Project kick-off: three-finger servo electric gripper

We supply arm accessories to machine builders who set up loading cells with collaborative robots. They keep asking for an electric gripper that centres round parts of many diameters without a change of fingers. We have none to sell, so please start one.

What it must do:
- Grip and centre round parts from 15 to 120 mm in diameter, with contact faces that stay parallel to the arm's axis throughout.
- Grip with 40 N in all. If a part sits off-centre, one finger must bear that alone. The payload is 1.5 kg.
- Run through its full opening in 1 s, and repeat a part's centre within 0.2 mm.
- Keep hold when the 24 V fails, and start again without letting go. A fitter must be able to free a part by hand with a common tool.
- Last five million grips.

What it must fit:
- The arm's flange to ISO 9409-1-50-4-M6: four M6 on a 50 mm circle, a 31.5 mm recess and a 6 mm dowel.
- One M8 eight-pin plug carrying 24 V, 72 W at most, RS485, one input and one output. All control is inside the gripper.
- A 260 mm circle with the fingers fully open, and 210 mm of height above the arm's face at any opening.
- A mass of 1.2 kg without the part that suits it to the arm, since every gram comes off the arm's payload.

It works indoors at 0 to 40 °C, to IP40. Our customers make their own contact pieces, so these must come off without opening the body.

We expect to sell 300 a year. The cost to build one, tested, should stay under 900 dollars, with little money tied up before the first sale. Processes and suppliers are open.

**Design reasoning**

**Parallel faces over a 105 mm range**

The diameter range asks each finger to travel (120 − 15)/2 = 52.5 mm radially. Three radial slides would keep the faces parallel. With 40 mm carriages each rail is about 93 mm long, and the body grows to some 190 mm across, which the mass won't allow. Fingers on one pivot are light, but a 55 mm finger turns 59° over this range and its face turns with it. So each finger becomes a parallelogram: a driven link and an outer link, both 55 mm between pivots, joined by a 35 mm carrier that stays upright.

The driven roots lie 32 mm from the centre and 82 mm above the arm's face. The pad's face stands 10.5 mm inside its pivot, so its radius is 21.5 + 55 sin θ. From −15.5° to 58° that gives circles of 13.6 to 136 mm. The price is an arc: the pads rise 26 mm from fully open to upright links, and the robot's program must allow for it.

The parallelogram must not fold flat. With a level carrier the links' lines would be only 35 × cos 58° = 18.5 mm apart when open. I tilt the carrier down by 19.5°, near the middle of the swing, and the distance never falls below 35 × cos 38.5° = 27.4 mm. With 40 N on one pad, 30 mm above the knuckle, the outer link then carries at most 40 × 30/27.4 = 44 N. Its 5 mm stainless pins run in flanged plastic bushes and need no grease.

**One motor, and a grip that outlives the supply**

The worst root torque comes with upright links: 40 × 0.055 = 2.2 N m, possibly all on one finger. A motor for each finger would have to give that three times over. Three motors of 280 g are 840 g, and the cost target rules them out too. One motor must drive all three.

It turns a screw on the gripper's axis. The nut carries three racks, and each rack turns a pinion sector of 10 mm pitch radius on a finger's shaft. Links from nut to fingers would be cheaper, but their ratio changes with the opening. Racks keep it constant, and the nut travels only 12.8 mm.

A ball screw would run back when the supply fails, and would need a brake. A Tr8 × 1.5 screw has a lead angle of atan(1.5/(π × 7.25)) = 3.8°, below the 5.7° that a friction of 0.1 gives, so it holds. A lead of 2 mm would give 5.2°, which is too near. As the supply falls, the controller stores the motor's position, so it restarts with the part still held.

The ratio from motor to finger is 2π × 10/1.5 = 41.9. I take a 42 mm stepper of 0.42 N m at 1.7 A, run as a servo with a magnet on its rear shaft. It costs far less than a brushless motor with a gearbox. At 1 A it gives 0.25 N m. With an estimated efficiency of 0.28, and 0.3 N m for the return springs, that leaves 0.25 × 41.9 × 0.28 − 0.3 = 2.6 N m, or 47 N at the pads.

At full current the screw pulls 0.42 × 41.9 × 0.28/0.01 = 490 N. A double-row angular contact bearing with a static rating of 1.4 kN takes that both ways, and an Oldham coupling with 0.4 mm of axial float keeps it out of the motor. For the hand release, a 2 mm key goes through a plugged hole in the wall and levers the coupling round by its eight notches. Each notch opens the pads by up to 2 mm across.

**Keeping the nut square and the teeth in contact**

One loaded finger pulls its rack with 220 N at a radius of 22 mm, a tilting moment of 4.8 N m. The nut therefore runs on a hardened 5 mm rod in a bronze bush 19 mm long. A fork on a second rod only stops it turning. If one finger takes the screw's full 490 N, the moment is 490 × 0.022 = 10.8 N m. It presses the ends of the bush with 6 × 10,800/(5 × 19²) = 36 MPa, which phosphor bronze stands at a crawl, and by then the nut hardly moves. With 0.01 mm of play the bush lets the nut tilt by 0.01/19, which is 0.06 mm at a pad. Both sums take the rod as stiff. Its bending under one loaded finger adds tilt and loads the bush's ends more, and must be worked out before release.

The pinions' centres are fixed by the housing, so the teeth are cut with 0.15 mm of backlash. A torsion spring at each root pushes its finger open with 57 to 88 N mm, against 40 from the finger's weight. Teeth and thread stay on the flanks that grip, whichever way up the arm holds them. The racks are 42CrMo4, so far only hardened and tempered, and the pinions case-hardened 16MnCr5. With 490 N on one finger the flanks press with about 840 MPa by Hertz's formula: racks that are only tempered stand some 770 for good, nitrided ones about 1,000. So they must be nitrided, which isn't in the model yet. The screw is stainless, in a phosphor bronze nut bonded into the rack nut while it sits on the screw, so it finds the screw's axis.

**A body that is mostly room**

From the arm's face upward come a 4 mm flange, 1 mm of air, the cover and board, 5 mm standoffs and the 40 mm motor, whose face lies at 55 mm. Around it the body widens into three lobes 48 mm wide. Each holds a pinion between two flanged bearings, and the driven link straddles the lobe as a yoke. The lobes are hollowed to walls of about 2 mm to save mass.

At 300 a year I cast and mould nothing. If a die costs 20,000 dollars, it adds 67 dollars to each housing of the first year, and the bores still need machining. So the housing is turned and milled in one piece from 6061 bar, open at both ends for the cutters, with a lid on top. The drive links, hubs, fingertips and base flange are 7075, and the other aluminium parts outside are 6061.

The board hangs under the motor with the angle sensor beneath the magnet. Eight wires run to the plug and four to the motor. None goes to a finger, so none flexes. At 1 A the windings lose 2 × 1.6 = 3.2 W. The driver's heat goes through a soft pad to the aluminium cover, and the current is cut once a part is held.

**Putting it together**

The wired connector and the outer links' brackets go into the housing first. Then the drive goes in from below as one unit: plate, bearing, screw and motor. The rack nut comes down over its rods, and the pinions and springs follow from above. Shafts, bearings and hubs slide in from the sides. The lid closes the body, the fingers go on outside, and board and cover close the neck. The flange is bolted to the arm first. The neck slips over it one way only, guided by a dowel, and four radial screws hold it. A fingertip comes off with one screw.

**Check against the brief**

- Diameters 15 to 120 mm: met, 13.6 to 136 mm.
- Parallel faces: met by the linkage. Play in the pins is to be measured.
- Grip 40 N: 47 N by calculation at the worst link angle. The efficiency is an estimate, so to be tested. So is the load on one finger, 40 N here and up to 118 N with the payload's stronger grip, above all for the teeth and the guide bush.
- Payload 1.5 kg: to be tested. It needs a friction of 14.7/40 = 0.37 at rest. Dry rubber should give that, but oil or a fast arm uses up the margin, and a part that slips could hurt someone. So the controller grips with up to 1.7 A, set on a force gauge to (0.42 × 41.9 × 0.28 − 0.3)/0.055 = 84 N with upright links, once the fingers have stopped at the part's expected diameter and not on a hand: that needs a friction of only 14.7/84 = 0.18, if the efficiency proves as good as estimated. One finger may then have to bear up to 84/cos 44.4° = 118 N, on a 120 mm part. Teeth and guide bush are worked out for that above, with nitriding and the rod's bending still open. The links stand it. The outer link carries 118 × 30/31.7 = 112 N. The drive link is pulled with 118 × sin 44.4° + 112 = 195 N, which bends its 4 mm bridge to about 60 MPa, and the knuckle's two bushes see 212/(2 × 5 × 5) = 4 MPa. Before release the hold must be tested with oily parts and the arm's hardest stop.
- Full opening in 1 s: 73.5° at 90°/s takes 0.82 s, plus ramps. To be tested.
- Centre within 0.2 mm: to be tested. The guide accounts for 0.06 mm, and the pins add theirs, 0.04 mm each in the bushes as drawn. The sum over a whole finger, with all tolerances, is still to be done.
- Holding and restarting without supply: the lead angle says yes. To be tested under vibration.
- Release by hand: a 2 mm key reaches the coupling, but the force it needs under full grip is to be tested. The gripper must home again afterwards.
- Five million grips: to be tested, the bronze nut and springs above all. The springs' wire sees 88 × 32/(π × 0.9³) = 1,230 MPa; its fatigue and the nut's wear need working out first.
- Arm flange: met, with four 6.6 mm holes on a 50 mm circle, a 31.48 mm spigot and a 6 mm dowel hole.
- M8 plug, with all control inside: the eight pins suffice, four of them for the supply. The board carries only its sockets and the heat pad in the model, so the circuit must be laid out to show that it fits.
- 72 W: met. At 90°/s of the fingers the motor turns at 66 rad/s. With full torque that takes 0.42 × 66 = 28 W, and the windings lose 2 × 1.7² × 1.6 = 9 W.
- 260 mm circle: met, about 235 mm fully open.
- 210 mm height: met, 187 mm with upright links.
- 1.2 kg: missed. I count about 1.32 kg without the flange, of which the motor is 280 g. Thinner walls won't recover that, and a smaller motor would cost grip. May it weigh 120 g more than you asked, or shall I work out what a magnesium housing would save and cost?
- IP40: the gaps round the hubs are 0.2 mm and there are no seals. To be tested.
- 0 to 40 °C: to be tested with the motor working.
- Contact pieces: met, one screw each.
- 900 dollars: not costed. The single stepper, the screw that needs no brake, and machining without dies serve it. The housing, with work on every side, is the part to watch. Cost and money tied up await quotes, also for the motor, whose shafts are made to order.

design.py (build123d, millimetres) builds the pieces and their assembly, and ends with product, the parts list, where each made piece names the folder of its shop programs. Its other words: bodies: what moves as one, the first standing still; joins: how the copies of a body hold; joints: a tree, each at 0 in the pose drawn; stops: copies that meet at the end of a range; loops: pins that close a linkage; couples: gears, screws, belts and cables; springs: their two ends; cables: drawn only; order: each copy with the way it comes from, and how far; show: about six seconds of the product at work; stands: false if it is held, hung or bolted down; mounted: what a wall, door or bench holds; yearly: how many are made in a year; spec: the ratings, loads, sizes and flows of such a product; lead: screwed in along its way; drives: what moves each axis; tools: tool points with their payload. Part 1 of 2:

FILE: design.py
"""Three-finger servo gripper: one stepper, a lead screw and a rack nut swing three parallelogram fingers."""
import math
from functools import cache

from build123d import *


UP = (Align.CENTER, Align.CENTER, Align.MIN)
DOWN = (Align.CENTER, Align.CENTER, Align.MAX)
OUT = (Align.MIN, Align.CENTER)
LEAD_IN = 0.3  # on bores, spigots and shaft ends
BEARING_FIT = 0.01  # seats are so much under their rings (N7), and journals too (g6); shoulders take the thrust, not the fit
CLEAR = {2.5: 2.9, 3: 3.4, 4: 4.5, 6: 6.6}  # clearance holes
SINK = 2.24  # ISO 10642 head over thread diameter

# Linkage. Each finger lies in a radial plane; link angles count outward from upright.
FINGERS = (180, 300, 60)
FLUTES = (0, 120, 240)
ROOT_R, ROOT_Z = 32, 82
LINK = 55
COUPLER, COUPLER_DROP = 35, 19.5
CLOSED, POSE, OPEN = -15.5, 46.5, 58
COUPLER_R = COUPLER * math.cos(math.radians(COUPLER_DROP))
COUPLER_Z = -COUPLER * math.sin(math.radians(COUPLER_DROP))
HEEL_R, HEEL_Z = ROOT_R + COUPLER_R, ROOT_Z + COUPLER_Z
KNUCKLE_R = ROOT_R + LINK * math.sin(math.radians(POSE))
KNUCKLE_Z = ROOT_Z + LINK * math.cos(math.radians(POSE))
ELBOW_R, ELBOW_Z = KNUCKLE_R + COUPLER_R, KNUCKLE_Z + COUPLER_Z

# Housing, outside
NECK_D, NECK_Z, SHOULDER_Z, RIM_Z = 75, 14, 51, 96
LOBE_R, LOBE_W, LOBE_CORNER = 52, 48, 4.5
FLUTE_R, FLUTE_BLEND = 30.5, 5
CROWN_R = 6  # lets the outer link pass when the finger is closed
TULIP_SECTIONS = 9
OVAL_L, OVAL_W, OVAL_FLOOR, OVAL_Z = 12, 8.5, 35.1, 10
OVALS = (75, 165, 255, 345)
PORT_AT, PORT_Z, PORT_HOLE, PORT_SPOT, PORT_SEAT = 210, 11, 8.2, 13, 36.8
LAMP_AT, LAMP_Z, LAMP_D = 300, 20, 2.5
LAMP_R, PIPE_END, PIPE_GLUE = 23.5, 38.2, 0.05  # the status lamp, and the light pipe from it to that hole
LUG_POCKET_W, LUG_POCKET_H, LUG_POCKET_Z, LUG_SEAT = 17.4, 20, 71.5, 50.8
LUG_CORNER = 1.7  # the pocket's corners keep the cutter's radius

# Housing, inside
BASE_BORE, BASE_H = 67, 14
NECK_BORE, MOTOR_BORE, TAPER_Z, DECK_Z, PILOT_D = 65.6, 57, (24, 44), 62, 32
HOLLOW_W, HOLLOW_CORNER = 44.2, 15.6
HOLLOWS = ((24, 28, 36.5), (28, 32, 39.5), (32, 36, 42), (36, 40, 44.5), (40, 44, 47), (44, 48, 49), (48, DECK_Z, 50))  # from z, to z, reach
UNDERCUT_R, UNDERCUT_W, UNDERCUT_CORNER, UNDERCUT_Z = 28.3, 42.2, 12.1, 70.2  # a round-ended room under the bearing walls
BAY_W, BAY_END, BAY_CORNER, LEDGE_R = 26.8, 49, 5, 40.5
THROAT_W, THROAT_R = 24.6, 18  # each bay narrows there, and leaves lands for the motor plate's boss
TANG_SLOT_W, TANG_SLOT_H, LUG_SCREW_R = 13.4, 6.1, 45.2
LID_SCREW_R, LID_TAP = 19.3, 7
PLATE_SCREW_R, PLATE_SCREW_SEAT, WELL_L, WELL_W = 25.3, 72, 17.2, 6.6  # a well for each of the motor plate's screws
CORNER_HOLE_R, CORNER_HOLE_Y, CORNER_HOLE_D, CORNER_HOLE_Z = 46.5, 18.3, 6.5, 65  # lightening holes
HEAD_BORE = 6
PORT_FLAT_W, PORT_FLAT_Z, PORT_FLAT_CORNER = 17.5, 17, 3.3

# Hand release, in the rear flute: a 2 mm key goes through the wall and levers the coupling round, notch by notch
RELEASE_AT, RELEASE_Z, RELEASE_HOLE = FLUTES[1], 58.5, 6
RELEASE_W, RELEASE_H, RELEASE_L, RELEASE_SWING = 4.8, 5, 36, 11  # the key's way under the motor plate
RELEASE_ASIDE, RELEASE_RIB_W = 5.3, 17  # that rib's screw stands to one side of it, and the plate's dowel to the other
BLANK_HEAD_D, BLANK_HEAD_T, BLANK_L, BLANK_TIGHT = 8, 1, 2, 0.3  # the rubber plug that shuts the hole

# Lid and palm
LID_T, LID_BEVEL = 2.5, 2
TOP_Z = RIM_Z + LID_T
LID_SPIGOT_H, LID_BORE = 1.5, 11
LID_POCKET_R, LID_POCKET_W, LID_POCKET_DEEP = (22, 46), 36, 1.1
LID_TONGUE_R, LID_TONGUE_W = 16.5, 10.5  # each pocket runs on inward, over its rack
PALM_T, PALM_SIDE, PALM_TIP, PALM_CORNER, PALM_EDGE = 2.5, 21, 24.5, 3, 1
PALM_SCREW_R, PALM_SCREW_SUNK = 8, 0.1

# Links
BAR, EDGE, GAP_EDGE = 11, 0.5, 0.4  # bevels outside, and round the forks and windows
EYE_W, FORK_GAP, FORK_W = 14, 16.1, 22.6
PIN_HOLE, PIN_D, PIN_L = 5, 4.98, 25.6  # H7 and h9
DISC_D, DISC_BLEND = 24, 14
YOKE_W, YOKE_GAP = 58, 49
BRIDGE_IN, BRIDGE_OUT, YOKE_FORK = 36.5, 40.5, 41.5
YOKE_SHOULDER, YOKE_CORNER, YOKE_FORK_CORNER = 10, 5, 3.3
HUB_SCREW_R = 10 / math.sqrt(2)  # a 10 mm square
RIB_W, RIB_H, RIB_PLAY = 9, 1, (0.03, 0.2)  # inside each cheek a round-nosed rib slides home in its hub's slot
RIB_CUT_R, RIB_CUT_TO = 22, 9.5  # the run-out of the relief that leaves it standing
HEEL_FORK, ELBOW_FORK, OUTER_WINDOW, OUTER_CORNER, WINDOW_CORNER = 16, 47, (24, 39), 2.5, 4
ELBOW_RELIEF, ELBOW_RELIEF_DEEP = 42, 7  # clears the carrier when fully open
SEAT_Z, SEAT_OUT, CARRIER_BLEND = 10.3, 7.5, 6
TENON_AT, TENON_W, TENON_H, TENON_PLAY = 1.5, 4.2, 2, (0.04, 0.2)
LUG_FOOT, LUG_FLARE = 16.6, 8
TANG_W, TANG_H, TANG_END = 10, 6, 40.8
LEDGE_Z = HEEL_Z - TANG_H / 2

# Fingertip, from the knuckle
PAD_FACE, PAD_T = -10.5, 1.5
TIP_BACK, TIP_W, TIP_L, TIP_CORNER, TIP_ARCH, TIP_BEVEL = -2.5, 22.5, 39.3, 6, 22, 1.2
BOSS_H, BOSS_SLOPE, BOSS_EDGE, BOSS_BLEND = 14.5, 30, 0.6, 2
TIP_SCREW_AT, TIP_SCREW_SEAT, TIP_TAP = TENON_AT, 6, 7

# Root joint
MODULE, TEETH, PINION_W, BACKLASH = 0.8, 25, 9, 0.15  # the centres can't be set and the teeth aren't ground; the root springs take up the play
PITCH_R, TOOTH_PITCH = MODULE * TEETH / 2, MODULE * math.pi
SECTOR_TEETH, SECTOR_HUB_D = 11, 14
PINION_L, PINION_BOSS_D = 12, 13  # over its two bosses
ROOT_BEARING = (8, 16, 5, 10.6, 11)  # F688: bore, outside, width, inner ring, shield
ROOT_FLANGE_D, ROOT_FLANGE_T, ROOT_SEAT_Y, ROOT_SEAT_D = 18, 1.1, 13.5, ROOT_BEARING[1] - BEARING_FIT
SHAFT_D, SHAFT_L, SHAFT_BORE, SHAFT_BORE_DEEP, SQUARE = ROOT_BEARING[0] - BEARING_FIT, 48.6, 4, 17.5, 6
SQUARE_FROM = ROOT_SEAT_Y + ROOT_BEARING[2]
RECESS_Y = SQUARE_FROM - ROOT_FLANGE_T
SQUARE_PLAY, END_PLAY = 0.02, 0.05
HUB_D, HUB_T, HUB_RECESS, COLLAR_D = 20, 6.5, 20.4, 10.4
HUB_FACE = YOKE_GAP / 2 + RIB_H
HUB_L = HUB_FACE - SQUARE_FROM - END_PLAY
SPACER_BORE, SPACER_L = 8.1, ROOT_SEAT_Y - PINION_L / 2 - 2 * END_PLAY
KEY_W, KEY_L, KEY_SUNK, KEY_SEAT_W, KEYWAY_R = 2, PINION_L, 1.2, 1.984, 5  # DIN 6885 A, tight in the shaft (P9)

# Root springs. Each opens its finger with 57 to 88 N mm, against 40 at most from its weight: teeth and thread stay on the flanks that grip
SPRING_WIRE, SPRING_R, SPRING_PITCH, SPRING_TURNS, SPRING_FREE = 0.9, 7, 0.95, 6, 150  # it is wound up by so many degrees as it sits
SPRING_LEG, SPRING_LEAN = 18, 1.4  # the long leg bears on the undercut's wall
SPRING_LEAD, SPRING_BEND, SPRING_HOOK, SPRING_Y = 2.7, 2, 3, 6.6  # the short one turns into a hole in the pinion
HOOK_AT, HOOK_HOLE, HOOK_DEEP = -130, 1.2, 4
HOOK_R = math.hypot(SPRING_R, SPRING_LEAD)
HOOK_ANGLE = 270 - POSE + HOOK_AT  # in the finger's plane
SPRING_COIL = 360 * SPRING_TURNS + HOOK_ANGLE - math.degrees(math.atan2(SPRING_LEAD, SPRING_R)) - SPRING_LEAN

# Motor: a stock NEMA 17 frame, ordered with a short front shaft, a rear stub and a tapped rear cap
MOTOR_Z, MOTOR_AT = 55, 30
MOTOR_S, MOTOR_L, MOTOR_CORNER, MOTOR_CAPS = 42.3, 40, 4.5, (8, 9)
MOTOR_HOLES, MOTOR_PILOT, MOTOR_PILOT_H = 31, 22, 2
MOTOR_SHAFT_D, MOTOR_SHAFT_L, MOTOR_FLAT, MOTOR_STUB = 5, 6, 2, 0.5
MOTOR_FRONT_TAP, MOTOR_REAR_TAP, MOTOR_LEADS_Z = 4.5, 7, -34.6
MOTOR_REAR_BORE, MOTOR_REAR_DEEP = 9, 2.5
MAGNET_D, MAGNET_T, MAGNET_GLUE = 6, 2, 0.05
HOLDER_D, HOLDER_WEB, HOLDER_SOCKET, HOLDER_HOLE, HOLDER_TIGHT = 8, 0.5, 2.5, 4, 0.02
HOLDER_L = MAGNET_T + HOLDER_WEB + HOLDER_SOCKET

# Oldham coupling, from the motor's face: it passes torque, but neither thrust nor run-out
COUPLING_Z, COUPLING_H, COUPLING_D, COUPLING_FLOAT = 2.3, 4, 16, 0.4
STAR_D, STAR_NOTCHES, STAR_NOTCH_W, STAR_ROOT_R = 20, 8, 3.2, 7.5  # a notch opens the pads by 2 across
SLIDER_T, SLIDER_SLOT_R, SLIDER_CORNER = 2.6, 2.9, 1.6
DOG_W, DOG_H, DOG_R, DOG_PLAY, DOGS_AT = 4, 2.4, 4.7, 0.03, 180 / STAR_NOTCHES
SET_SCREW_Z, SET_SCREW_L = COUPLING_H / 2, 5

# Motor plate and lead screw, from the motor's face
SCREW_BEARING = (10, 19, 7, 12.9, 13.4)  # 3800, two rows in angular contact: its 1.4 kN static rating bears the screw's 490 N either way
JOURNAL_D, SCREW_SEAT_D = SCREW_BEARING[0] - BEARING_FIT, SCREW_BEARING[1] - BEARING_FIT
PLATE_T, PLATE_R, PLATE_BOSS_D, PLATE_RIB_W, PLATE_BLEND = 2.5, 28.3, 25, 8, 2.5
PLATE_FLAT = 21.5  # passes the light pipe when the drive goes in or comes out
PLATE_NOTCH_R, PLATE_NOTCH_D = 24, 14  # and this the connector's wires
PLATE_RIB_H = DECK_Z - MOTOR_Z
PLATE_SEAT, PLATE_SHOULDER_D = 11, 16.8
PLATE_RECESS_D, PLATE_RECESS_H = MOTOR_PILOT + 0.05, 6.8  # centres the motor, and houses the coupling
BEARING_TOP = PLATE_SEAT + SCREW_BEARING[2]
PLATE_H = BEARING_TOP - 0.15  # the outer ring stands proud even at its least width, so the retainer clamps it
RETAINER_T, RETAINER_R, RETAINER_SCREW_R, RETAINER_TAP = 2.5, 15.8, 12.5, 7
PLATE_DOWEL_D, PLATE_DOWEL_SUNK = 3, 4.5
DOWEL_L, DOWEL_FIT = 8, 0.02  # a dowel's seat is so much under it, and what slips over it so much over
SPIGOT_PLAY = 0.04
SCREW_FOOT = COUPLING_Z + COUPLING_H + SLIDER_T + COUPLING_FLOAT
RING_SHOULDER_D, RING_SHOULDER_H = 12.6, 0.3
LOCK_PITCH, LOCK_H, LOCK_AF = 0.75, 2.7, 12.7
LEAD_D, LEAD, LEAD_CREST, LEAD_TOP = 8, 1.5, 0.15, 42.8  # Tr8 x 1.5, ISO 2904, with its clearance at the crests: at 3.8 degrees it locks itself
LEAD_ANGLE, LEAD_TIP = 30, 0.52  # the groove of screw and nut alike, and the width of its floor; that leaves 0.1 of end play
RELIEF_D, RELIEF_L = 6.1, 2.65
SCREW_HEX_AF, SCREW_HEX_DEEP, SCREW_HEX_HOLE = 3, 3.5, 5  # a key holds the screw while its lock nut is tightened

# Rack nut and the bronze screw nut in it, from the underside of its arms
NUT_HUB_D, NUT_T, NUT_H, NUT_BLEND = 16, 5.5, 9.3, 3.3
NUT_D, NUT_GLUE, NUT_FLANGE_D, NUT_FLANGE_T, NUT_FLANGE_PLAY = 10.5, 0.06, 13, 1.5, 0.2  # the flange takes the pull of the grip
RACK_W, RACK_FROM, RACK_TO, RACK_LEG_R, RACK_HORN_R, RACK_TEETH = 8, -10, 7.5, 16.5, 19, 7
RACK_R = ROOT_R - PITCH_R
NUT_RATE = math.radians(PITCH_R)  # mm a degree of the finger
NUT_Z = RIM_Z - LID_SPIGOT_H - NUT_T - NUT_RATE * (OPEN - POSE)  # fully open, it rests against the lid
FIRST_GAP = ROOT_Z - NUT_RATE * (90 - POSE) + TOOTH_PITCH - NUT_Z

# The rack nut's guide. A long bush on the first rod keeps it square; a fork on the second only keeps it from turning
RODS, ROD_R, ROD_BORE, ROD_L = (210, 30), 18.5, 5, 43
ROD_PLAY, ROD_TIGHT, FORK_PLAY = 0.01, 0.02, 0.03  # g6 in H7: over the bush's length that is 0.06 at a pad
ROD_D = ROD_BORE - ROD_PLAY
ROD_EYE_D, ROD_ROOM = 10, 11
GUIDE_D, GUIDE_L, GUIDE_SHOULDER_D, GUIDE_GLUE = 7, 19, 8, 0.02
GUIDE_SEAT_L = NUT_T - RACK_FROM - LEAD_IN  # a sleeve as deep as the racks' legs backs the bush when one finger takes the whole grip
SLEEVE_BLEND, SLEEVE_ROOM = 5, 0.6  # a flat on the sleeve passes the motor plate's rib with that room

# Base, ISO 9409-1-50-4-M6
BASE_T, ARM_PCD, ARM_DOWEL = 4, 50, 6
ARM_PILOT, ARM_PILOT_H, ARM_PILOT_BORE = 31.5 - 0.02, 3, 25  # h7, for the wrist's 31.5 H7 recess
BASE_POST_W, BASE_POST_R = 10, 27
BASE_KEY_POST, BASE_KEY_POST_W, BASE_KEY_ASIDE = 90, 18, 17  # one post is wider, for a dowel so many degrees from its screw
BASE_KEY_D, BASE_KEY_R, BASE_KEYWAY_R, BASE_KEYWAY_Z, BASE_KEYWAY_CORNER = 4, 35.1, 36.2, 12.4, 1.6  # it runs in the neck's one keyway
BASE_KEY_AT = OVALS[0] + BASE_KEY_POST - BASE_KEY_ASIDE
STANDOFF_L, STANDOFF_AF, STANDOFF_STUD, STANDOFF_TAP = 5, 5.5, 6, 3.5
BOARD_D, BOARD_T, BOARD_NOTCH_W, BOARD_NOTCH_R, BOARD_HOLE = 52, 1.6, 14, 19.5, 3.2
BOARD_Z = MOTOR_Z - MOTOR_L - STANDOFF_L - BOARD_T
COVER_D, COVER_T, COVER_H, COVER_BOSS_D, COVER_PLAY, COVER_CORNER = 66.4, 1, 3.4, 7.4, 0.8, 1.6  # it hangs from the motor, whose length scatters, well clear of the base
DRIVER_R, HEAT_PAD = 11, (8, 18, 3)  # the motor's driver, and the pad between its vias and the cover, which squeezes it to 2.4
SOCKET_PITCH, SOCKET_L, SOCKET_H, PLUG_OUT = 1.5, 6, 2, 1.5  # Pico-Lock 1.5
SUPPLY_WAYS, SUPPLY_SOCKET_R, MOTOR_SOCKET_R = 8, 3, 23  # their mouths

# Bought parts
PORT_D, PORT_END, PORT_NUT_AF, PORT_NUT_T = 8, 47.8, 10, 2.5  # M8, IEC 61076-2-104
PORT_FLANGE_D, PORT_FLANGE_T, PORT_MOUTH, PORT_DEEP, PORT_PINS_R, PORT_CUPS = 10, 3, 6.2, 7, 1.75, 1.5
BUSH_D, BUSH_L, BUSH_FLANGE = 7, 5, 1
BUSH_TIGHT, BUSH_BORE = 0.04, 5.02  # sold oversize for an H7 seat, in which its bore comes to E10; the fork keeps it in
CLIP_T, CLIP_LUG, CLIP_B, CLIP_WIDE, CLIP_GAP, GROOVE_D, GROOVE_W = 0.6, 2.5, 1.1, 1.7, 0.8, 4.8, 0.7  # DIN 471


def polar(r, azimuth, z=0):
    return (r * math.cos(math.radians(azimuth)), r * math.sin(math.radians(azimuth)), z)


def beside(azimuth, r, across, z=0):
    """A point that lies to the left of a radius."""
    return tuple(Vector(r, across, z).rotate(Axis.Z, azimuth))


def radial(azimuth, r, z):
    """A plane on the body's side: its normal points outward and its y up."""
    return Plane(polar(r, azimuth, z), x_dir=polar(1, azimuth + 90), z_dir=polar(1, azimuth))


def pivot(azimuth, r, z, turn=0):
    """A place in a finger's plane: x outward (then turned up by turn), y up, z along the pivots."""
    return Rot(0, 0, azimuth) * Plane.XZ.location * Pos(r, z) * Rot(0, 0, turn)


FLIP = Rot(180, 0, 0)
SIDES = (Location(), FLIP)
WRIST = Pos(0, 0, ARM_PILOT_H)  # heights count from the wrist's face; the base's spigot stands below it
PLATE_SCREWS = [beside(azimuth, PLATE_SCREW_R, RELEASE_ASIDE if azimuth == RELEASE_AT else 0)[:2] for azimuth in FLUTES]
PLATE_DOWEL = beside(RELEASE_AT, PLATE_SCREW_R, -RELEASE_ASIDE)[:2]


def corners(sketch, *points):
    """The vertices of a sketch that lie nearest to the points."""
    return [sketch.vertices().sort_by_distance(p)[0] for p in points]


def rims(part, d, *levels):
    """The circular edges of that diameter about Z, at those heights."""
    return [e for e in part.edges().filter_by(GeomType.CIRCLE) if abs(e.radius - d / 2) < 1e-4 and any(abs(e.center().Z - z) < 1e-4 for z in levels)]


def on_walls(part, gaps):
    """The edges round gaps that are cut through along y; the sketch has x along x, and y along z."""
    walls = [face.outer_wire() for face in gaps.faces()]
    on_wall = lambda p: any(wall.distance_to((p.X, p.Z, 0)) < 1e-4 for wall in walls)
    return [e for e in part.edges() if all(on_wall(e @ t) for t in (0.1, 0.5, 0.9)) and abs((e % 0.3).Y) < 0.999]


@cache
def trefoil():
    """The body's outline at the shoulders: three lobes with a flute between each two."""
    with BuildSketch() as outline:
        RegularPolygon(FLUTE_R, 3, major_radius=False, rotation=FINGERS[0])
        Circle(LOBE_R * 0.7, mode=Mode.INTERSECT)
        with PolarLocations(0, 3, FINGERS[0]):
            Rectangle(LOBE_R, LOBE_W, align=OUT)
        fillet([v for v in outline.vertices() if math.hypot(v.X, v.Y) > LOBE_R], LOBE_CORNER)
        fillet([v for v in outline.vertices() if math.hypot(v.X, v.Y) < NECK_D / 2], FLUTE_BLEND)
    return outline.sketch


def tulip_section(z):
    """The outline at height z, on its way from the round neck to the trefoil."""
    t = (z - NECK_Z) / (SHOULDER_Z - NECK_Z)
    share = t * t * (3 - 2 * t)
    wire = trefoil().face().outer_wire()
    edges = sorted(wire.edges(), key=lambda e: (math.degrees(math.atan2((e @ 0.5).Y, (e @ 0.5).X)) + 1) % 360)
    run, arcs = -edges[0].length / 2, []
    for edge in edges:
        points = [edge @ f for f in (0, 0.5, 1)]
        if points[0].cross(points[2]).Z < 0:
            points.reverse()
        on_neck = [Vector(polar(NECK_D / 2, 360 * (run + f * edge.length) / wire.length)) for f in (0, 0.5, 1)]
        a, b, c = (q + (p - q) * share + Vector(0, 0, z) for p, q in zip(points, on_neck))
        arcs.append(Edge.make_line(a, c) if share == 1 and edge.geom_type == GeomType.LINE else Edge.make_three_point_arc(a, b, c))
        run += edge.length
    return Face(Wire(arcs))


@cache
def crown_waste():
    """What the crown takes off the end of the lobe along +x."""
    with BuildPart() as waste:
        with BuildSketch(Plane.XZ):
            with Locations((LOBE_R - CROWN_R, TOP_Z - CROWN_R)):
                Rectangle(2 * CROWN_R, 2 * CROWN_R, align=Align.MIN)
                Circle(CROWN_R, mode=Mode.SUBTRACT)
        extrude(amount=LOBE_W, both=True)
    return waste.part


@cache
def housing_skin():
    levels = [NECK_Z + (SHOULDER_Z - NECK_Z) * k / (TULIP_SECTIONS - 1) for k in range(TULIP_SECTIONS)]
    sections = [tulip_section(z) for z in levels]
    with BuildPart() as skin:
        loft(sections)
        extrude(sections[0], amount=NECK_Z, dir=(0, 0, -1))
        extrude(sections[-1], amount=RIM_Z - SHOULDER_Z, dir=(0, 0, 1))
        with PolarLocations(0, 3, FINGERS[0]):
            add(crown_waste(), mode=Mode.SUBTRACT)
    return skin.part


def bays(end):
    """The room for the pinions, the nut's arms and its guide, seen from above."""
    with BuildSketch() as room:
        with PolarLocations(THROAT_R, 3, FINGERS[0]):
            RectangleRounded(end - THROAT_R, BAY_W, BAY_CORNER, align=OUT)
        with PolarLocations(0, 3, FINGERS[0]):
            Rectangle(THROAT_R + BAY_CORNER, THROAT_W, align=OUT)
        Circle(PILOT_D / 2)
        SlotCenterToCenter(2 * ROD_R, ROD_ROOM, rotation=RODS[0])
    return room.sketch


NECK_PROFILE = [(0, 0), (BASE_BORE / 2 + 0.5, 0), (BASE_BORE / 2, 0.5), (BASE_BORE / 2, BASE_H), (NECK_BORE / 2, BASE_H), (NECK_BORE / 2, TAPER_Z[0]),
                (MOTOR_BORE / 2, TAPER_Z[1]), (MOTOR_BORE / 2, DECK_Z), (PILOT_D / 2 + 0.5, DECK_Z), (PILOT_D / 2, DECK_Z + 0.5), (0, DECK_Z + 0.5)]


def wells():
    with BuildSketch() as slots:
        with PolarLocations(PLATE_SCREW_R, 3):
            SlotOverall(WELL_L, WELL_W, rotation=90)
    return slots.sketch


def port_flat():
    with BuildSketch() as flat:
        with PolarLocations(BASE_BORE / 2 - 5, 1, PORT_AT):
            RectangleRounded(10, PORT_FLAT_W, PORT_FLAT_CORNER)
    return flat.sketch


def base_keyway():
    with BuildSketch() as keyway:
        with PolarLocations(BASE_KEYWAY_R, 1, BASE_KEY_AT):
            RectangleRounded(2 * BASE_KEY_D, BASE_KEY_D + DOWEL_FIT, BASE_KEYWAY_CORNER, align=(Align.MAX, Align.CENTER))
    return keyway.sketch


def make_housing():
    with BuildPart() as housing:
        add(housing_skin())
        # Motor room, and the hollows under the lobes
        with BuildSketch(Plane.XZ):
            Polygon(*NECK_PROFILE, align=None)
        revolve(axis=Axis.Z, mode=Mode.SUBTRACT)
        for low, high, reach in HOLLOWS:
            with BuildSketch(Plane.XY.offset(low)):
                with PolarLocations(0, 3, FINGERS[0]):
                    RectangleRounded(reach, HOLLOW_W, HOLLOW_CORNER, align=OUT)
            extrude(amount=high - low, mode=Mode.SUBTRACT)
        with BuildSketch(Plane.XY.offset(DECK_Z)):
            with PolarLocations(UNDERCUT_R, 3, FINGERS[0]):
                SlotOverall(UNDERCUT_W, 2 * UNDERCUT_CORNER, rotation=90)
        extrude(amount=UNDERCUT_Z - DECK_Z, mode=Mode.SUBTRACT)
        # Gear bays, with a ledge for each lug
        extrude(Pos(0, 0, DECK_Z) * bays(LEDGE_R), amount=RIM_Z, mode=Mode.SUBTRACT)
        extrude(Pos(0, 0, LEDGE_Z) * bays(BAY_END), amount=RIM_Z, mode=Mode.SUBTRACT)
        with Locations((0, 0, RIM_Z)):
            with PolarLocations(LID_SCREW_R, 3):
                Hole(3 / 2, LID_TAP)
            with Locations(*PLATE_SCREWS):
                Hole(CLEAR[3] / 2, RIM_Z - DECK_Z + 1)
            with Locations(PLATE_DOWEL):
                Hole((PLATE_DOWEL_D + DOWEL_FIT) / 2, RIM_Z - DECK_Z + 1)
            with PolarLocations(CORNER_HOLE_R, 3, FINGERS[0]):
                with Locations((0, CORNER_HOLE_Y), (0, -CORNER_HOLE_Y)):
                    Cylinder(CORNER_HOLE_D / 2, RIM_Z - CORNER_HOLE_Z, align=DOWN, mode=Mode.SUBTRACT)
        extrude(Pos(0, 0, PLATE_SCREW_SEAT) * wells(), amount=RIM_Z, mode=Mode.SUBTRACT)
        with PolarLocations(LUG_SCREW_R, 3, FINGERS[0]):
            with Locations((0, 0, DECK_Z - 1)):
                Cylinder(3 / 2, LEDGE_Z - DECK_Z + 2, align=UP, mode=Mode.SUBTRACT)
        for finger in FINGERS:
            # Bearing seats and hub recesses, in line through the lobe
            with Locations(*[pivot(finger, ROOT_R, ROOT_Z) * side for side in SIDES]):
                with Locations((0, 0, RECESS_Y)):
                    Cylinder(ROOT_SEAT_D / 2, RECESS_Y, align=DOWN, mode=Mode.SUBTRACT)
                    Cone(ROOT_SEAT_D / 2 - LEAD_IN, ROOT_SEAT_D / 2 + LEAD_IN, 2 * LEAD_IN, align=DOWN, mode=Mode.SUBTRACT)
                    Cylinder(HUB_RECESS / 2, LOBE_W / 4, align=UP, mode=Mode.SUBTRACT)
            # Pocket for the lug's foot and slot for its tang
            with BuildSketch(radial(finger, LUG_SEAT, LUG_POCKET_Z)):
                RectangleRounded(LUG_POCKET_W, LUG_POCKET_H, LUG_CORNER)
            extrude(amount=LOBE_R - LUG_SEAT, mode=Mode.SUBTRACT)
            with BuildSketch(radial(finger, LUG_SEAT, LEDGE_Z)):
                RectangleRounded(TANG_SLOT_W, TANG_SLOT_H, LUG_CORNER, align=(Align.CENTER, Align.MIN))
            extrude(amount=BAY_END - LUG_SEAT - 1, mode=Mode.SUBTRACT)
        # Oval pockets for the base's screws
        for azimuth in OVALS:
            with BuildSketch(radial(azimuth, OVAL_FLOOR, OVAL_Z)):
                SlotOverall(OVAL_L, OVAL_W)
            extrude(amount=5, mode=Mode.SUBTRACT)
            with Locations(radial(azimuth, OVAL_FLOOR, OVAL_Z)):
                Cylinder(CLEAR[4] / 2, 10, mode=Mode.SUBTRACT)
        # Connector: hole, spot face for its nut, and a flat inside for its flange
        with Locations(radial(PORT_AT, PORT_SEAT, PORT_Z)):
            Cylinder(PORT_HOLE / 2, 12, mode=Mode.SUBTRACT)
            Cylinder(PORT_SPOT / 2, 5, align=UP, mode=Mode.SUBTRACT)
        extrude(port_flat(), amount=PORT_FLAT_Z, mode=Mode.SUBTRACT)
        with Locations(radial(LAMP_AT, NECK_D / 2, LAMP_Z)):
            Cylinder((LAMP_D + PIPE_GLUE) / 2, 14, mode=Mode.SUBTRACT)
        # Keyway for the base's dowel, and the hand release's hole
        extrude(base_keyway(), amount=BASE_KEYWAY_Z, mode=Mode.SUBTRACT)
        with Locations(radial(RELEASE_AT, FLUTE_R, RELEASE_Z)):
            Cylinder(RELEASE_HOLE / 2, 8, mode=Mode.SUBTRACT)
    return housing.part


def lid_pockets():
    with BuildSketch() as pockets:
        with PolarLocations(LID_POCKET_R[0], 3, FINGERS[0]):
            RectangleRounded(LID_POCKET_R[1] - LID_POCKET_R[0], LID_POCKET_W, BAY_CORNER, align=OUT)
        with PolarLocations(LID_TONGUE_R, 3, FINGERS[0]):
            RectangleRounded(LID_POCKET_R[1] - LID_TONGUE_R, LID_TONGUE_W, BAY_CORNER, align=OUT)
    return pockets.sketch


def make_lid():
    """Closes the gear bays. Its seam lies at the foot of the top bevel"""
    with BuildPart() as lid:
        extrude(trefoil(), amount=LID_T)
        chamfer(lid.edges().group_by(Axis.Z)[-1], LID_BEVEL)
        with Locations((0, 0, -RIM_Z)):
            with PolarLocations(0, 3, FINGERS[0]):
                add(crown_waste(), mode=Mode.SUBTRACT)
        Cylinder(PILOT_D / 2 - SPIGOT_PLAY, LID_SPIGOT_H, align=DOWN)
        chamfer(lid.edges().group_by(Axis.Z)[0], LEAD_IN)
        extrude(lid_pockets(), amount=LID_POCKET_DEEP, mode=Mode.SUBTRACT)
        with Locations((0, 0, LID_T)):
            Hole(LID_BORE / 2)
            with PolarLocations(LID_SCREW_R, 3):
                CounterSinkHole(CLEAR[3] / 2, 3 * SINK / 2, counter_sink_angle=90)
            with PolarLocations(PALM_SCREW_R, 3, FINGERS[0]):
                Hole(2.5 / 2)
            with PolarLocations(ROD_R, 2, RODS[0]):
                Hole((ROD_D + FORK_PLAY) / 2)
    return lid.part


def palm_outline():
    with BuildSketch() as outline:
        RegularPolygon(PALM_SIDE, 3, major_radius=False)
        RegularPolygon(PALM_TIP, 3, major_radius=False, rotation=FINGERS[0], mode=Mode.INTERSECT)
        fillet(outline.vertices(), PALM_CORNER)
    return outline.sketch


def make_palm():
    with BuildPart() as palm:
        extrude(palm_outline(), amount=PALM_T)
        fillet(palm.edges().group_by(Axis.Z)[-1], PALM_EDGE)
        with Locations((0, 0, PALM_T)):
            with PolarLocations(PALM_SCREW_R, 3, FINGERS[0]):
                CounterSinkHole(CLEAR[2.5] / 2, 2.5 * SINK / 2 + PALM_SCREW_SUNK, counter_sink_angle=90)
    return palm.part


def yoke_side():
    with BuildSketch() as side:
        Circle(DISC_D / 2)
        with Locations((LINK / 2, 0)):
            SlotCenterToCenter(LINK, BAR)
        fillet(corners(side, (DISC_D / 2, BAR / 2), (DISC_D / 2, -BAR / 2)), DISC_BLEND)
    return side.sketch


def yoke_front():
    """Seen across the bar: x along the link, y along the pivots."""
    with BuildSketch() as front:
        with Locations((-DISC_D, 0)):
            Rectangle(DISC_D + BRIDGE_OUT, YOKE_W, align=OUT)
        Rectangle(LINK + BAR, FORK_W, align=OUT)
        fillet(corners(front, (BRIDGE_OUT, YOKE_W / 2), (BRIDGE_OUT, -YOKE_W / 2)), YOKE_SHOULDER)
        fillet(corners(front, (BRIDGE_OUT, FORK_W / 2), (BRIDGE_OUT, -FORK_W / 2)), YOKE_CORNER)
    return front.sketch


def yoke_gaps():
    with BuildSketch() as gaps:
        with Locations((BRIDGE_IN, 0)):
            RectangleRounded(BRIDGE_IN + DISC_D, YOKE_GAP, YOKE_CORNER, align=(Align.MAX, Align.CENTER))
        with Locations((YOKE_FORK, 0)):
            RectangleRounded(LINK - YOKE_FORK + BAR, FORK_GAP, YOKE_FORK_CORNER, align=OUT)
    return gaps.sketch


def cheek_relief():
    """What is cut from the inside of a cheek, round the rib."""
    with BuildSketch() as relief:
        with Locations((RIB_CUT_TO, 0)):
            Rectangle(RIB_CUT_TO + DISC_D, 2 * DISC_D, align=(Align.MAX, Align.CENTER))
            with GridLocations(0, RIB_W - RIB_PLAY[0] + 2 * RIB_CUT_R, 1, 2):
                Circle(RIB_CUT_R)
        with Locations((LINK / 2, 0)):
            SlotCenterToCenter(LINK, RIB_W - RIB_PLAY[0], mode=Mode.SUBTRACT)
    return relief.sketch


def disc_lead_in():
    """What the bevel takes off the free half of a disc's rim, above z = 0."""
    with BuildPart() as waste:
        with BuildSketch(Plane.YZ):
            Polygon((DISC_D / 2 - GAP_EDGE, 0), (DISC_D / 2 + GAP_EDGE, 0), (DISC_D / 2 + GAP_EDGE, 2 * GAP_EDGE), align=None)
        revolve(axis=Axis.Z, revolution_arc=180)
    return waste.part


def make_drive_link():
    """A yoke along x that straddles a lobe; its pivots lie along z."""
    with BuildPart() as yoke:
        extrude(yoke_side(), amount=YOKE_W / 2, both=True)
        extrude(Plane.XZ * yoke_front(), amount=DISC_D, both=True, mode=Mode.INTERSECT)
        chamfer([e for e in yoke.edges() if abs((e @ 0).Z) > 1 and (e @ 0).Z * (e @ 1).Z > 0 and ((e @ 0).Y * (e @ 1).Y > 0 or e.geom_type != GeomType.LINE)], EDGE)
        extrude(Plane.XZ * yoke_gaps(), amount=DISC_D, both=True, mode=Mode.SUBTRACT)
        chamfer([e for e in on_walls(yoke, yoke_gaps()) if e.center().X > BRIDGE_OUT], GAP_EDGE)
        extrude(cheek_relief(), amount=HUB_FACE, both=True, mode=Mode.SUBTRACT)
        with Locations(*[side * Pos(0, 0, HUB_FACE) for side in SIDES]):  # lead-in for the hubs
            add(disc_lead_in(), mode=Mode.SUBTRACT)
        with Locations((LINK, 0)):
            Cylinder(PIN_HOLE / 2, YOKE_W, mode=Mode.SUBTRACT)
        chamfer(rims(yoke, PIN_HOLE, -FORK_W / 2, FORK_W / 2), LEAD_IN)
        with Locations(*[side * Pos(0, 0, YOKE_W / 2) for side in SIDES]):
            with PolarLocations(HUB_SCREW_R, 4):
                CounterSinkHole(CLEAR[3] / 2, 3 * SINK / 2, YOKE_W / 2, 90)
    return yoke.part


def outer_gaps():
    """The two forks and the window, seen across the bar."""
    with BuildSketch() as gaps:
        for start, end, corner in ((-BAR, HEEL_FORK, OUTER_CORNER), (*OUTER_WINDOW, WINDOW_CORNER), (ELBOW_FORK, LINK + BAR, OUTER_CORNER)):
            with Locations((start, 0)):
                RectangleRounded(end - start, FORK_GAP, corner, align=OUT)
    return gaps.sketch


def outer_relief():
    with BuildSketch() as relief:
        with Locations((ELBOW_RELIEF, 0)):
            RectangleRounded(LINK + BAR - ELBOW_RELIEF, FORK_GAP, OUTER_CORNER, align=OUT)
    return relief.sketch


def outer_side():
    with BuildSketch() as side:
        with Locations((LINK / 2, 0)):
            SlotCenterToCenter(LINK, BAR)
    return side.sketch


def make_outer_link():
    with BuildPart() as link:
        extrude(outer_side(), amount=FORK_W / 2, both=True)
        chamfer(link.edges().filter_by(Axis.Z, reverse=True), EDGE)
        extrude(Plane.XZ * outer_gaps(), amount=BAR, both=True, mode=Mode.SUBTRACT)
        extrude(Plane.XZ.offset(-BAR / 2) * outer_relief(), amount=ELBOW_RELIEF_DEEP, mode=Mode.SUBTRACT)
        chamfer([e for e in on_walls(link, outer_gaps()) + on_walls(link, outer_relief()) if abs(e.center().Y) > BAR / 2 - 0.01 or not 0 < e.center().X < LINK], GAP_EDGE)
        with Locations((0, 0), (LINK, 0)):
            Cylinder(PIN_HOLE / 2, FORK_W, mode=Mode.SUBTRACT)
        chamfer(rims(link, PIN_HOLE, -FORK_W / 2, FORK_W / 2), LEAD_IN)
    return link.part


def carrier_side():
    with BuildSketch() as side:
        with Locations((COUPLER_R / 2, COUPLER_Z / 2)):
            SlotCenterToCenter(COUPLER, BAR, rotation=-COUPLER_DROP)
        with Locations((-BAR / 2, 0)):
            Rectangle(BAR / 2 + SEAT_OUT, SEAT_Z, align=Align.MIN)
        fillet(corners(side, (SEAT_OUT, BAR / 4)), CARRIER_BLEND)
    return side.sketch


def make_carrier():
    """The coupler: the knuckle lies at its origin, the fingertip's seat above it."""
    with BuildPart() as carrier:
        extrude(carrier_side(), amount=EYE_W / 2, both=True)
        chamfer([e for e in carrier.edges().filter_by(Axis.Z, reverse=True) if e.center().Y < SEAT_Z - 0.01], EDGE)
        with Locations((TENON_AT, SEAT_Z)):
            Box(TENON_W - TENON_PLAY[0], TENON_H - TENON_PLAY[1], EYE_W, align=(Align.CENTER, Align.MIN, Align.CENTER))
        with Locations((0, 0), (COUPLER_R, COUPLER_Z)):
            Cylinder(BUSH_D / 2, EYE_W, mode=Mode.SUBTRACT)
        chamfer(rims(carrier, BUSH_D, -EYE_W / 2, EYE_W / 2), LEAD_IN)
        with Locations(Plane.ZX.offset(SEAT_Z + TENON_H) * Pos(0, TIP_SCREW_AT)):
            Hole(3 / 2, TIP_TAP)
    return carrier.part


def lug_side():
    foot = LUG_SEAT - HEEL_R
    with BuildSketch() as side:
        with BuildLine():
            CenterArc((0, 0), BAR / 2, 0, 90)
            neck = Line((0, BAR / 2), (foot + LUG_FLARE, BAR / 2))
            flare = TangentArc(neck @ 1, (foot, LUG_FOOT / 2), tangent=(-1, 0))
            Line(flare @ 1, (foot, 0))
            mirror(about=Plane.XZ)
        make_face()
    return side.sketch


def make_lug():
    """Carries the heel pivot, which lies at its origin."""
    with BuildPart() as lug:
        extrude(lug_side(), amount=EYE_W / 2, both=True)
        chamfer([e for e in lug.edges().filter_by(Axis.Z, reverse=True) if e.center().X > LUG_SEAT - HEEL_R + 0.01], EDGE)
        Cylinder(BUSH_D / 2, EYE_W, mode=Mode.SUBTRACT)
        chamfer(rims(lug, BUSH_D, -EYE_W / 2, EYE_W / 2), LEAD_IN)
        with Locations((TANG_END - HEEL_R, 0)):  # the tang
            Box(LUG_SEAT - TANG_END, TANG_H, TANG_W, align=(Align.MIN, Align.CENTER, Align.CENTER))
        with Locations(Plane.ZX.offset(TANG_H / 2) * Pos(0, LUG_SCREW_R - HEEL_R)):
            CounterSinkHole(CLEAR[3] / 2, 3 * SINK / 2, TANG_H, 90)
    return lug.part


def tip_outline():
    with BuildSketch() as outline:
        with Locations((0, TIP_L - TIP_ARCH)):
            Circle(TIP_ARCH)
        Rectangle(TIP_W, TIP_L - TIP_ARCH, align=(Align.CENTER, Align.MIN))
        Rectangle(TIP_W, 2 * TIP_L, align=(Align.CENTER, Align.MIN), mode=Mode.INTERSECT)
        fillet(corners(outline, (TIP_W / 2, TIP_L), (-TIP_W / 2, TIP_L)), TIP_CORNER)
    return outline.sketch


def boss_side():
    """x outward from the knuckle, y up from the seat."""
    with BuildSketch() as side:
        Polygon((TIP_BACK, 0), (SEAT_OUT, 0), (SEAT_OUT, BOSS_H - (SEAT_OUT - TIP_BACK) * math.tan(math.radians(BOSS_SLOPE))), (TIP_BACK, BOSS_H), align=None)
    return side.sketch


def make_fingertip():
    """It stands on y = 0, over the knuckle; the pad's side faces -x."""
    with BuildPart() as tip:
        extrude(boss_side(), amount=EYE_W / 2, both=True)
        chamfer([e for e in tip.edges().filter_by(Axis.Z, reverse=True) if e.center().Y > 0.01 and e.center().X > TIP_BACK + 0.01], BOSS_EDGE)
        extrude(Plane.ZY.offset(-TIP_BACK) * tip_outline(), amount=TIP_BACK - PAD_FACE - PAD_T)
        back = tip.faces().filter_by(Plane.YZ).sort_by(Axis.X)[1]
        chamfer([e for e in back.edges() if abs(e.center().Z) > TIP_W / 2 - 0.01 or e.center().Y > TIP_L / 2], TIP_BEVEL)
        fillet([e for e in tip.edges() if abs(e.center().X - TIP_BACK) < 0.01 and abs(e.center().Z) < EYE_W / 2 + 0.01 and 0.01 < e.center().Y < BOSS_H + 0.01], BOSS_BLEND)
        with Locations((TENON_AT, 0)):
            Box(TENON_W, TENON_H, TIP_W, align=(Align.CENTER, Align.MIN, Align.CENTER), mode=Mode.SUBTRACT)
        with Locations(Plane.ZX.offset(BOSS_H) * Pos(0, TIP_SCREW_AT)):
            CounterBoreHole(CLEAR[3] / 2, HEAD_BORE / 2, BOSS_H - TIP_SCREW_SEAT, BOSS_H)
    return tip.part


def make_pad():
    with BuildPart() as pad:
        extrude(tip_outline(), amount=PAD_T)
    return pad.part


def make_pivot_pin():
    with BuildPart() as pin:
        Cylinder(PIN_D / 2, PIN_L)
        chamfer(pin.edges().filter_by(GeomType.CIRCLE), LEAD_IN)
        with BuildSketch(Plane.XZ):  # DIN 471 grooves
            with Locations(*[(GROOVE_D / 2, way * (FORK_W + GROOVE_W) / 2) for way in (1, -1)]):
                Rectangle(1, GROOVE_W, align=OUT)
        revolve(axis=Axis.Z, mode=Mode.SUBTRACT)
    return pin.part


def tooth_gaps():
    """The gaps between involute teeth of 20 degrees; a tooth stands on +x."""
    base, root, top = PITCH_R * math.cos(math.radians(20)), PITCH_R - 1.25 * MODULE, PITCH_R + 1.1 * MODULE
    involute = lambda r: math.tan(math.acos(base / r)) - math.acos(base / r)
    half = lambda r: math.degrees((TOOTH_PITCH / 2 + BACKLASH) / (2 * PITCH_R) - involute(PITCH_R) + involute(max(r, base)))
    with BuildSketch(mode=Mode.PRIVATE) as gap:
        with BuildLine():
            for way in (-1, 1):
                Line(polar(root, way * half(root)), polar(base, way * half(base)))
                ThreePointArc(*[polar(r, way * half(r)) for r in (base, PITCH_R, top)])
            for r in (root, top):
                ThreePointArc(polar(r, -half(r)), polar(r, 0), polar(r, half(r)))
        make_face()
    with BuildSketch() as gaps:
        with PolarLocations(0, TEETH, 180 / TEETH):
            add(gap.sketch)
    return gaps.sketch


def sector_outline():
    """The blank: teeth are left only where the rack runs."""
    tip, hub = PITCH_R + MODULE, SECTOR_HUB_D / 2
    first, last = -2, 2 - 360 * (SECTOR_TEETH - 1) / TEETH
    lean = math.degrees(math.acos(hub / tip))
    with BuildSketch() as outline:
        with BuildLine():
            ThreePointArc(polar(tip, first), polar(tip, (first + last) / 2), polar(tip, last))
            Line(polar(tip, last), polar(hub, last - lean))
            ThreePointArc(polar(hub, last - lean), polar(hub, (first + last) / 2 + 180), polar(hub, first + lean))
            Line(polar(hub, first + lean), polar(tip, first))
        make_face()
    return outline.sketch


def make_pinion():
    with BuildPart() as pinion:
        extrude(sector_outline(), amount=PINION_W / 2, both=True)
        extrude(tooth_gaps(), amount=PINION_W, both=True, mode=Mode.SUBTRACT)
        Cylinder(PINION_BOSS_D / 2, PINION_L)
        Hole(ROOT_BEARING[0] / 2)
        chamfer(rims(pinion, ROOT_BEARING[0], -PINION_L / 2, PINION_L / 2), LEAD_IN)
        Box(KEYWAY_R, KEY_W, PINION_L, align=(Align.MIN, Align.CENTER, Align.CENTER), mode=Mode.SUBTRACT)
        with Locations(polar(HOOK_R, HOOK_AT, -PINION_W / 2)):
            Cylinder(HOOK_HOLE / 2, HOOK_DEEP, align=UP, mode=Mode.SUBTRACT)
    return pinion.part


def spring_wire():
    """The root spring's centre line in its finger's plane, from the long leg's tip to the hook's."""
    rise = SPRING_PITCH * SPRING_COIL / 360
    leg, lead = (Vector(polar(1, SPRING_LEAN + turn + 90)) for turn in (0, SPRING_COIL))
    with BuildLine() as wire:
        coil = Helix(SPRING_PITCH, rise, SPRING_R, center=(0, 0, -SPRING_Y - rise), mode=Mode.PRIVATE).rotate(Axis.Z, SPRING_LEAN)
        Line(coil @ 0 - leg * SPRING_LEG, coil @ 0)
        add(coil)
        straight = Line(coil @ 1, coil @ 1 + lead * (SPRING_LEAD - SPRING_BEND))
        bend = TangentArc(straight @ 1, straight @ 1 + (lead + (0, 0, 1)) * SPRING_BEND, tangent=lead)
        Line(bend @ 1, bend @ 1 + (0, 0, SPRING_HOOK))
    return wire.wire()


def make_root_spring():
    path = spring_wire()
    with BuildPart() as spring:
        with BuildSketch(Plane(path @ 0, z_dir=path % 0)):
            Circle(SPRING_WIRE / 2)
        sweep(path=path)
    return spring.part


def make_finger_shaft():
    with BuildPart() as shaft:
        Cylinder(SHAFT_D / 2, SHAFT_L)
        chamfer(shaft.edges().filter_by(GeomType.CIRCLE), LEAD_IN)
        with Locations(*[side * Pos(0, 0, SHAFT_L / 2) for side in SIDES]):
            Hole(SHAFT_BORE / 2, SHAFT_BORE_DEEP)
        with BuildSketch(Plane.XY.offset(SQUARE_FROM)):
            Circle(SHAFT_D)
            Rectangle(SQUARE - SQUARE_PLAY, SQUARE - SQUARE_PLAY, mode=Mode.SUBTRACT)
        square = extrude(amount=SHAFT_L / 2 - SQUARE_FROM, mode=Mode.SUBTRACT)
        mirror(square, Plane.XY, mode=Mode.SUBTRACT)
        with BuildSketch(Plane.YZ.offset(SHAFT_D / 2 - KEY_SUNK)):
            SlotOverall(KEY_L, KEY_SEAT_W, rotation=90)
        extrude(amount=KEY_W, mode=Mode.SUBTRACT)
    return shaft.part


def make_spacer():
    with BuildPart() as spacer:
        Cylinder(COLLAR_D / 2, SPACER_L, align=UP)
        Hole(SPACER_BORE / 2)
    return spacer.part


def hub_slot():
    with BuildSketch() as slot:
        with Locations((HUB_D / 2, 0)):
            SlotCenterToCenter(HUB_D, RIB_W)
    return slot.sketch


def make_hub():
    """Its outer face lies on z = 0, slotted toward +x for the cheek's rib; the collar below bears on the bearing's inner ring."""
    with BuildPart() as hub:
        Cylinder(HUB_D / 2, HUB_T, align=DOWN)
        chamfer(hub.edges().filter_by(GeomType.CIRCLE), LEAD_IN)
        Cylinder(COLLAR_D / 2, HUB_L, align=DOWN)
        Box(SQUARE, SQUARE, HUB_L, align=DOWN, mode=Mode.SUBTRACT)
        extrude(hub_slot(), amount=-RIB_H - RIB_PLAY[1], mode=Mode.SUBTRACT)
        with PolarLocations(HUB_SCREW_R, 4):
            Hole(3 / 2)
    return hub.part


def racks(inner):
    """The three racks seen from above, from that radius out."""
    with BuildSketch() as bars:
        with PolarLocations(inner, 3, FINGERS[0]):
            Rectangle(RACK_R + MODULE - inner, RACK_W, align=OUT)
    return bars.sketch


def nut_outline():
    """The web: hub, three arms, and an eye for each rod that leans on the arm beside it."""
    with BuildSketch() as outline:
        Circle(NUT_HUB_D / 2)
        add(racks(0))
        SlotCenterToCenter(2 * ROD_R, ROD_EYE_D, rotation=RODS[0])
        for rod, finger in zip(RODS, (FINGERS[0], FINGERS[2])):
            side = math.copysign(1, rod - finger)
            eye, tip = Vector(polar(ROD_R, rod)), Vector(beside(finger, RACK_R + MODULE, side * RACK_W / 2))
            tangent = eye + (tip - eye).normalized().rotate(Axis.Z, side * math.degrees(math.acos(ROD_EYE_D / 2 / (tip - eye).length))) * ROD_EYE_D / 2
            with BuildLine():
                Polyline((0, 0), tip, tangent, eye, close=True)
            make_face()
        fillet([v for v in outline.vertices() if abs(math.hypot(v.X, v.Y) - NUT_HUB_D / 2) < 0.01 and abs(v.Y) > 0.01], NUT_BLEND)
    return outline.sketch

def nut_legs():
    """What hangs under the web: the racks' legs, and the guide bush's sleeve, which leans on the first of them."""
    with BuildSketch() as legs:
        add(nut_outline())
        with PolarLocations(ROD_R - ROD_EYE_D / 2, 1, RODS[0]):
            Rectangle(RACK_R, 2 * RACK_R, align=OUT, mode=Mode.INTERSECT)
        Rectangle(2 * PLATE_R, PLATE_RIB_W + 2 * SLEEVE_ROOM, rotation=FLUTES[2], mode=Mode.SUBTRACT)
        add(racks(RACK_LEG_R))
        fillet(corners(legs, polar(RACK_LEG_R, FINGERS[0])), SLEEVE_BLEND)
    return legs.sketch


def rod_fork():
    with BuildSketch() as slot:
        with PolarLocations(ROD_R + ROD_EYE_D / 2, 1, RODS[1]):
            SlotCenterToCenter(ROD_EYE_D + 1, ROD_D + FORK_PLAY)
    return slot.sketch


def make_rack_nut():
    """Hardened and tempered steel, since its racks run against case-hardened pinions: 340 MPa on the flanks at the rated grip, 560 if one finger takes it all."""
    flank = math.tan(math.radians(20))
    gap = lambda out: TOOTH_PITCH / 4 + out * flank
    with BuildPart() as nut:
        extrude(nut_outline(), amount=NUT_T)
        extrude(nut_legs(), amount=RACK_FROM)  # the legs pass the motor plate's boss
        extrude(racks(RACK_HORN_R), amount=RACK_TO)
        extrude(rod_fork(), amount=NUT_T, mode=Mode.SUBTRACT)
        with Locations((0, 0, NUT_T)):
            CounterBoreHole(NUT_D / 2, (NUT_FLANGE_D + NUT_FLANGE_PLAY) / 2, NUT_FLANGE_T)
            with PolarLocations(ROD_R, 1, RODS[0]):
                Hole(GUIDE_D / 2)
        chamfer(rims(nut, NUT_D, NUT_T - NUT_FLANGE_T) + rims(nut, GUIDE_D, RACK_FROM), LEAD_IN)
        with BuildSketch(*[Plane(pivot(finger, RACK_R, FIRST_GAP)) for finger in FINGERS]):
            with GridLocations(0, TOOTH_PITCH, 1, RACK_TEETH + 1, align=Align.MIN):
                deep, high = -1.25 * MODULE, 1.25 * MODULE
                Polygon((deep, -gap(deep)), (high, -gap(high)), (high, gap(high)), (deep, gap(deep)), align=None)
        extrude(amount=1.5 * RACK_W, both=True, mode=Mode.SUBTRACT)
    return nut.part


NUT_SEAT = NUT_T - NUT_FLANGE_T
NUT_PROFILE = [(0, 0), ((NUT_D - NUT_GLUE) / 2 - LEAD_IN, 0), ((NUT_D - NUT_GLUE) / 2, LEAD_IN), ((NUT_D - NUT_GLUE) / 2, NUT_SEAT), (NUT_FLANGE_D / 2, NUT_SEAT), (NUT_FLANGE_D / 2, NUT_T),
               (NUT_D / 2, NUT_T), (NUT_D / 2, NUT_H), (0, NUT_H)]


def thread_groove(floor, mouth):
    """One right-handed turn of the trapezoidal groove, from +x at z = 0, between those diameters."""
    half = LEAD_TIP / 2 + abs(mouth - floor) / 2 * math.tan(math.radians(LEAD_ANGLE / 2))
    with BuildPart() as groove:
        with BuildLine() as turn:
            Helix(LEAD, LEAD, floor / 2)
        with BuildSketch(Plane.XZ):
            Polygon((floor / 2, -LEAD_TIP / 2), (mouth / 2, -half), (mouth / 2, half), (floor / 2, LEAD_TIP / 2), align=None)
        sweep(path=turn.line, is_frenet=True)
    return groove.part


def make_screw_nut():
    """It is bonded into the rack nut while it sits on the screw, and so finds the screw's axis."""
    groove = thread_groove(LEAD_D + 2 * LEAD_CREST, LEAD_D - LEAD - LEAD_CREST)
    with BuildPart() as nut:
        with BuildSketch(Plane.XZ):
            Polygon(*NUT_PROFILE, align=None)
        revolve(axis=Axis.Z)
        Hole((LEAD_D - LEAD) / 2)
        for turn in range(-1, math.ceil(NUT_H / LEAD) + 1):
            add(Pos(0, 0, turn * LEAD) * groove, mode=Mode.SUBTRACT)
    return nut.part


def make_guide_bush():
    """Its shoulder lies on z = 0. It is bonded into the rack nut's sleeve on a gauge that holds it square."""
    with BuildPart() as bush:
        Cylinder((GUIDE_D - GUIDE_GLUE) / 2, GUIDE_SEAT_L, align=UP)
        Cylinder(GUIDE_SHOULDER_D / 2, GUIDE_L - GUIDE_SEAT_L, align=DOWN)
        Hole(ROD_BORE / 2)
        chamfer(rims(bush, ROD_BORE, GUIDE_SEAT_L - GUIDE_L) + rims(bush, GUIDE_D - GUIDE_GLUE, GUIDE_SEAT_L), LEAD_IN)
    return bush.part


def dogs(turn):
    with BuildSketch() as pair:
        with PolarLocations(DOG_R, 2, DOGS_AT + turn):
            Rectangle(COUPLING_D, DOG_W - DOG_PLAY, align=OUT)
        Circle(COUPLING_D / 2, mode=Mode.INTERSECT)
    return pair.sketch


def make_coupling_hub():
    """On the motor's shaft, with a set screw on the flat at +x. The notches take the hand release's key."""
    with BuildPart() as hub:
        with BuildSketch():
            Circle(STAR_D / 2)
            with PolarLocations(STAR_D / 2, STAR_NOTCHES):
                SlotOverall(STAR_D - 2 * STAR_ROOT_R, STAR_NOTCH_W, mode=Mode.SUBTRACT)
        extrude(amount=COUPLING_H)
        extrude(Pos(0, 0, COUPLING_H) * dogs(0), amount=DOG_H)
        Hole(MOTOR_SHAFT_D / 2)
        chamfer(rims(hub, MOTOR_SHAFT_D, 0), LEAD_IN)
        with Locations(radial(0, 0, SET_SCREW_Z)):
            Cylinder(2.5 / 2, STAR_D, align=UP, mode=Mode.SUBTRACT)
    return hub.part


def slider_outline():
    with BuildSketch() as outline:
        Circle(COUPLING_D / 2)
        with PolarLocations(SLIDER_SLOT_R, 4, DOGS_AT):
            RectangleRounded(COUPLING_D / 2, DOG_W, SLIDER_CORNER, align=OUT, mode=Mode.SUBTRACT)
    return outline.sketch


def make_coupling_disc():
    """It slides one way on the hub's dogs, and across that on the screw's."""
    with BuildPart() as disc:
        extrude(slider_outline(), amount=SLIDER_T)
    return disc.part


LOCK_TOP = BEARING_TOP + LOCK_H
GROOVE_FROM = LOCK_TOP + RELIEF_L / 2
NUT_PHASE = 360 * (NUT_Z - MOTOR_Z - GROOVE_FROM) / LEAD + 180  # the nut's groove lies on the screw's crest
SCREW_PROFILE = [(0, SCREW_FOOT), (COUPLING_D / 2, SCREW_FOOT), (COUPLING_D / 2, PLATE_SEAT - RING_SHOULDER_H), (RING_SHOULDER_D / 2, PLATE_SEAT - RING_SHOULDER_H),
                 (RING_SHOULDER_D / 2, PLATE_SEAT), (JOURNAL_D / 2, PLATE_SEAT), (JOURNAL_D / 2, LOCK_TOP - 0.5), (JOURNAL_D / 2 - 0.5, LOCK_TOP),
                 (RELIEF_D / 2, LOCK_TOP), (RELIEF_D / 2, LOCK_TOP + RELIEF_L), (LEAD_D / 2, LOCK_TOP + RELIEF_L), (LEAD_D / 2, LEAD_TOP - LEAD / 2), ((LEAD_D - LEAD) / 2, LEAD_TOP), (0, LEAD_TOP)]


def make_lead_screw():
    """Its collar carries the coupling's second pair of dogs."""
    groove = thread_groove(LEAD_D - LEAD - 2 * LEAD_CREST, LEAD_D + LEAD_CREST)
    with BuildPart() as screw:
        with BuildSketch(Plane.XZ):
            Polygon(*SCREW_PROFILE, align=None)
        revolve(axis=Axis.Z)
        extrude(Pos(0, 0, SCREW_FOOT) * dogs(90), amount=-DOG_H)
        with Locations((0, 0, LEAD_TOP)):
            Hole(SCREW_HEX_AF / 2, SCREW_HEX_HOLE)
        with BuildSketch(Plane.XY.offset(LEAD_TOP)):
            RegularPolygon(SCREW_HEX_AF / 2, 6, major_radius=False)
        extrude(amount=-SCREW_HEX_DEEP, mode=Mode.SUBTRACT)
        for turn in range(math.ceil((LEAD_TOP - GROOVE_FROM) / LEAD) + 1):
            add(Pos(0, 0, GROOVE_FROM + turn * LEAD) * groove, mode=Mode.SUBTRACT)
    return screw.part


def make_lock_nut():
    with BuildPart() as nut:
        with BuildSketch(Plane.XY.offset(RING_SHOULDER_H)):
            RegularPolygon(LOCK_AF / 2, 6, major_radius=False)
        extrude(amount=LOCK_H - RING_SHOULDER_H)
        Cylinder(RING_SHOULDER_D / 2, LOCK_H, align=UP)
        Hole(SCREW_BEARING[0] / 2)
    return nut.part


def motor_holes(turn=0):
    return PolarLocations(MOTOR_HOLES / math.sqrt(2), 4, turn + 45)


def plate_outline():
    with BuildSketch() as outline:
        Circle(PLATE_R)
        with PolarLocations(PLATE_FLAT, 1, LAMP_AT):
            Rectangle(PLATE_R, 2 * PLATE_R, align=OUT, mode=Mode.SUBTRACT)
        with PolarLocations(PLATE_NOTCH_R + PLATE_NOTCH_D / 2, 1, PORT_AT):
            Circle(PLATE_NOTCH_D / 2, mode=Mode.SUBTRACT)
    return outline.sketch


def plate_boss(reach):
    """The bearing boss with its three ribs, cut round at that radius."""
    with BuildSketch() as boss:
        Circle(PLATE_BOSS_D / 2)
        with PolarLocations(0, 3):
            Rectangle(PLATE_R + 1, PLATE_RIB_W, align=OUT)
        fillet([v for v in boss.vertices() if math.hypot(v.X, v.Y) < PILOT_D / 2 and abs(v.Y) > 0.01], PLATE_BLEND)
        Circle(reach, mode=Mode.INTERSECT)
    return boss.sketch
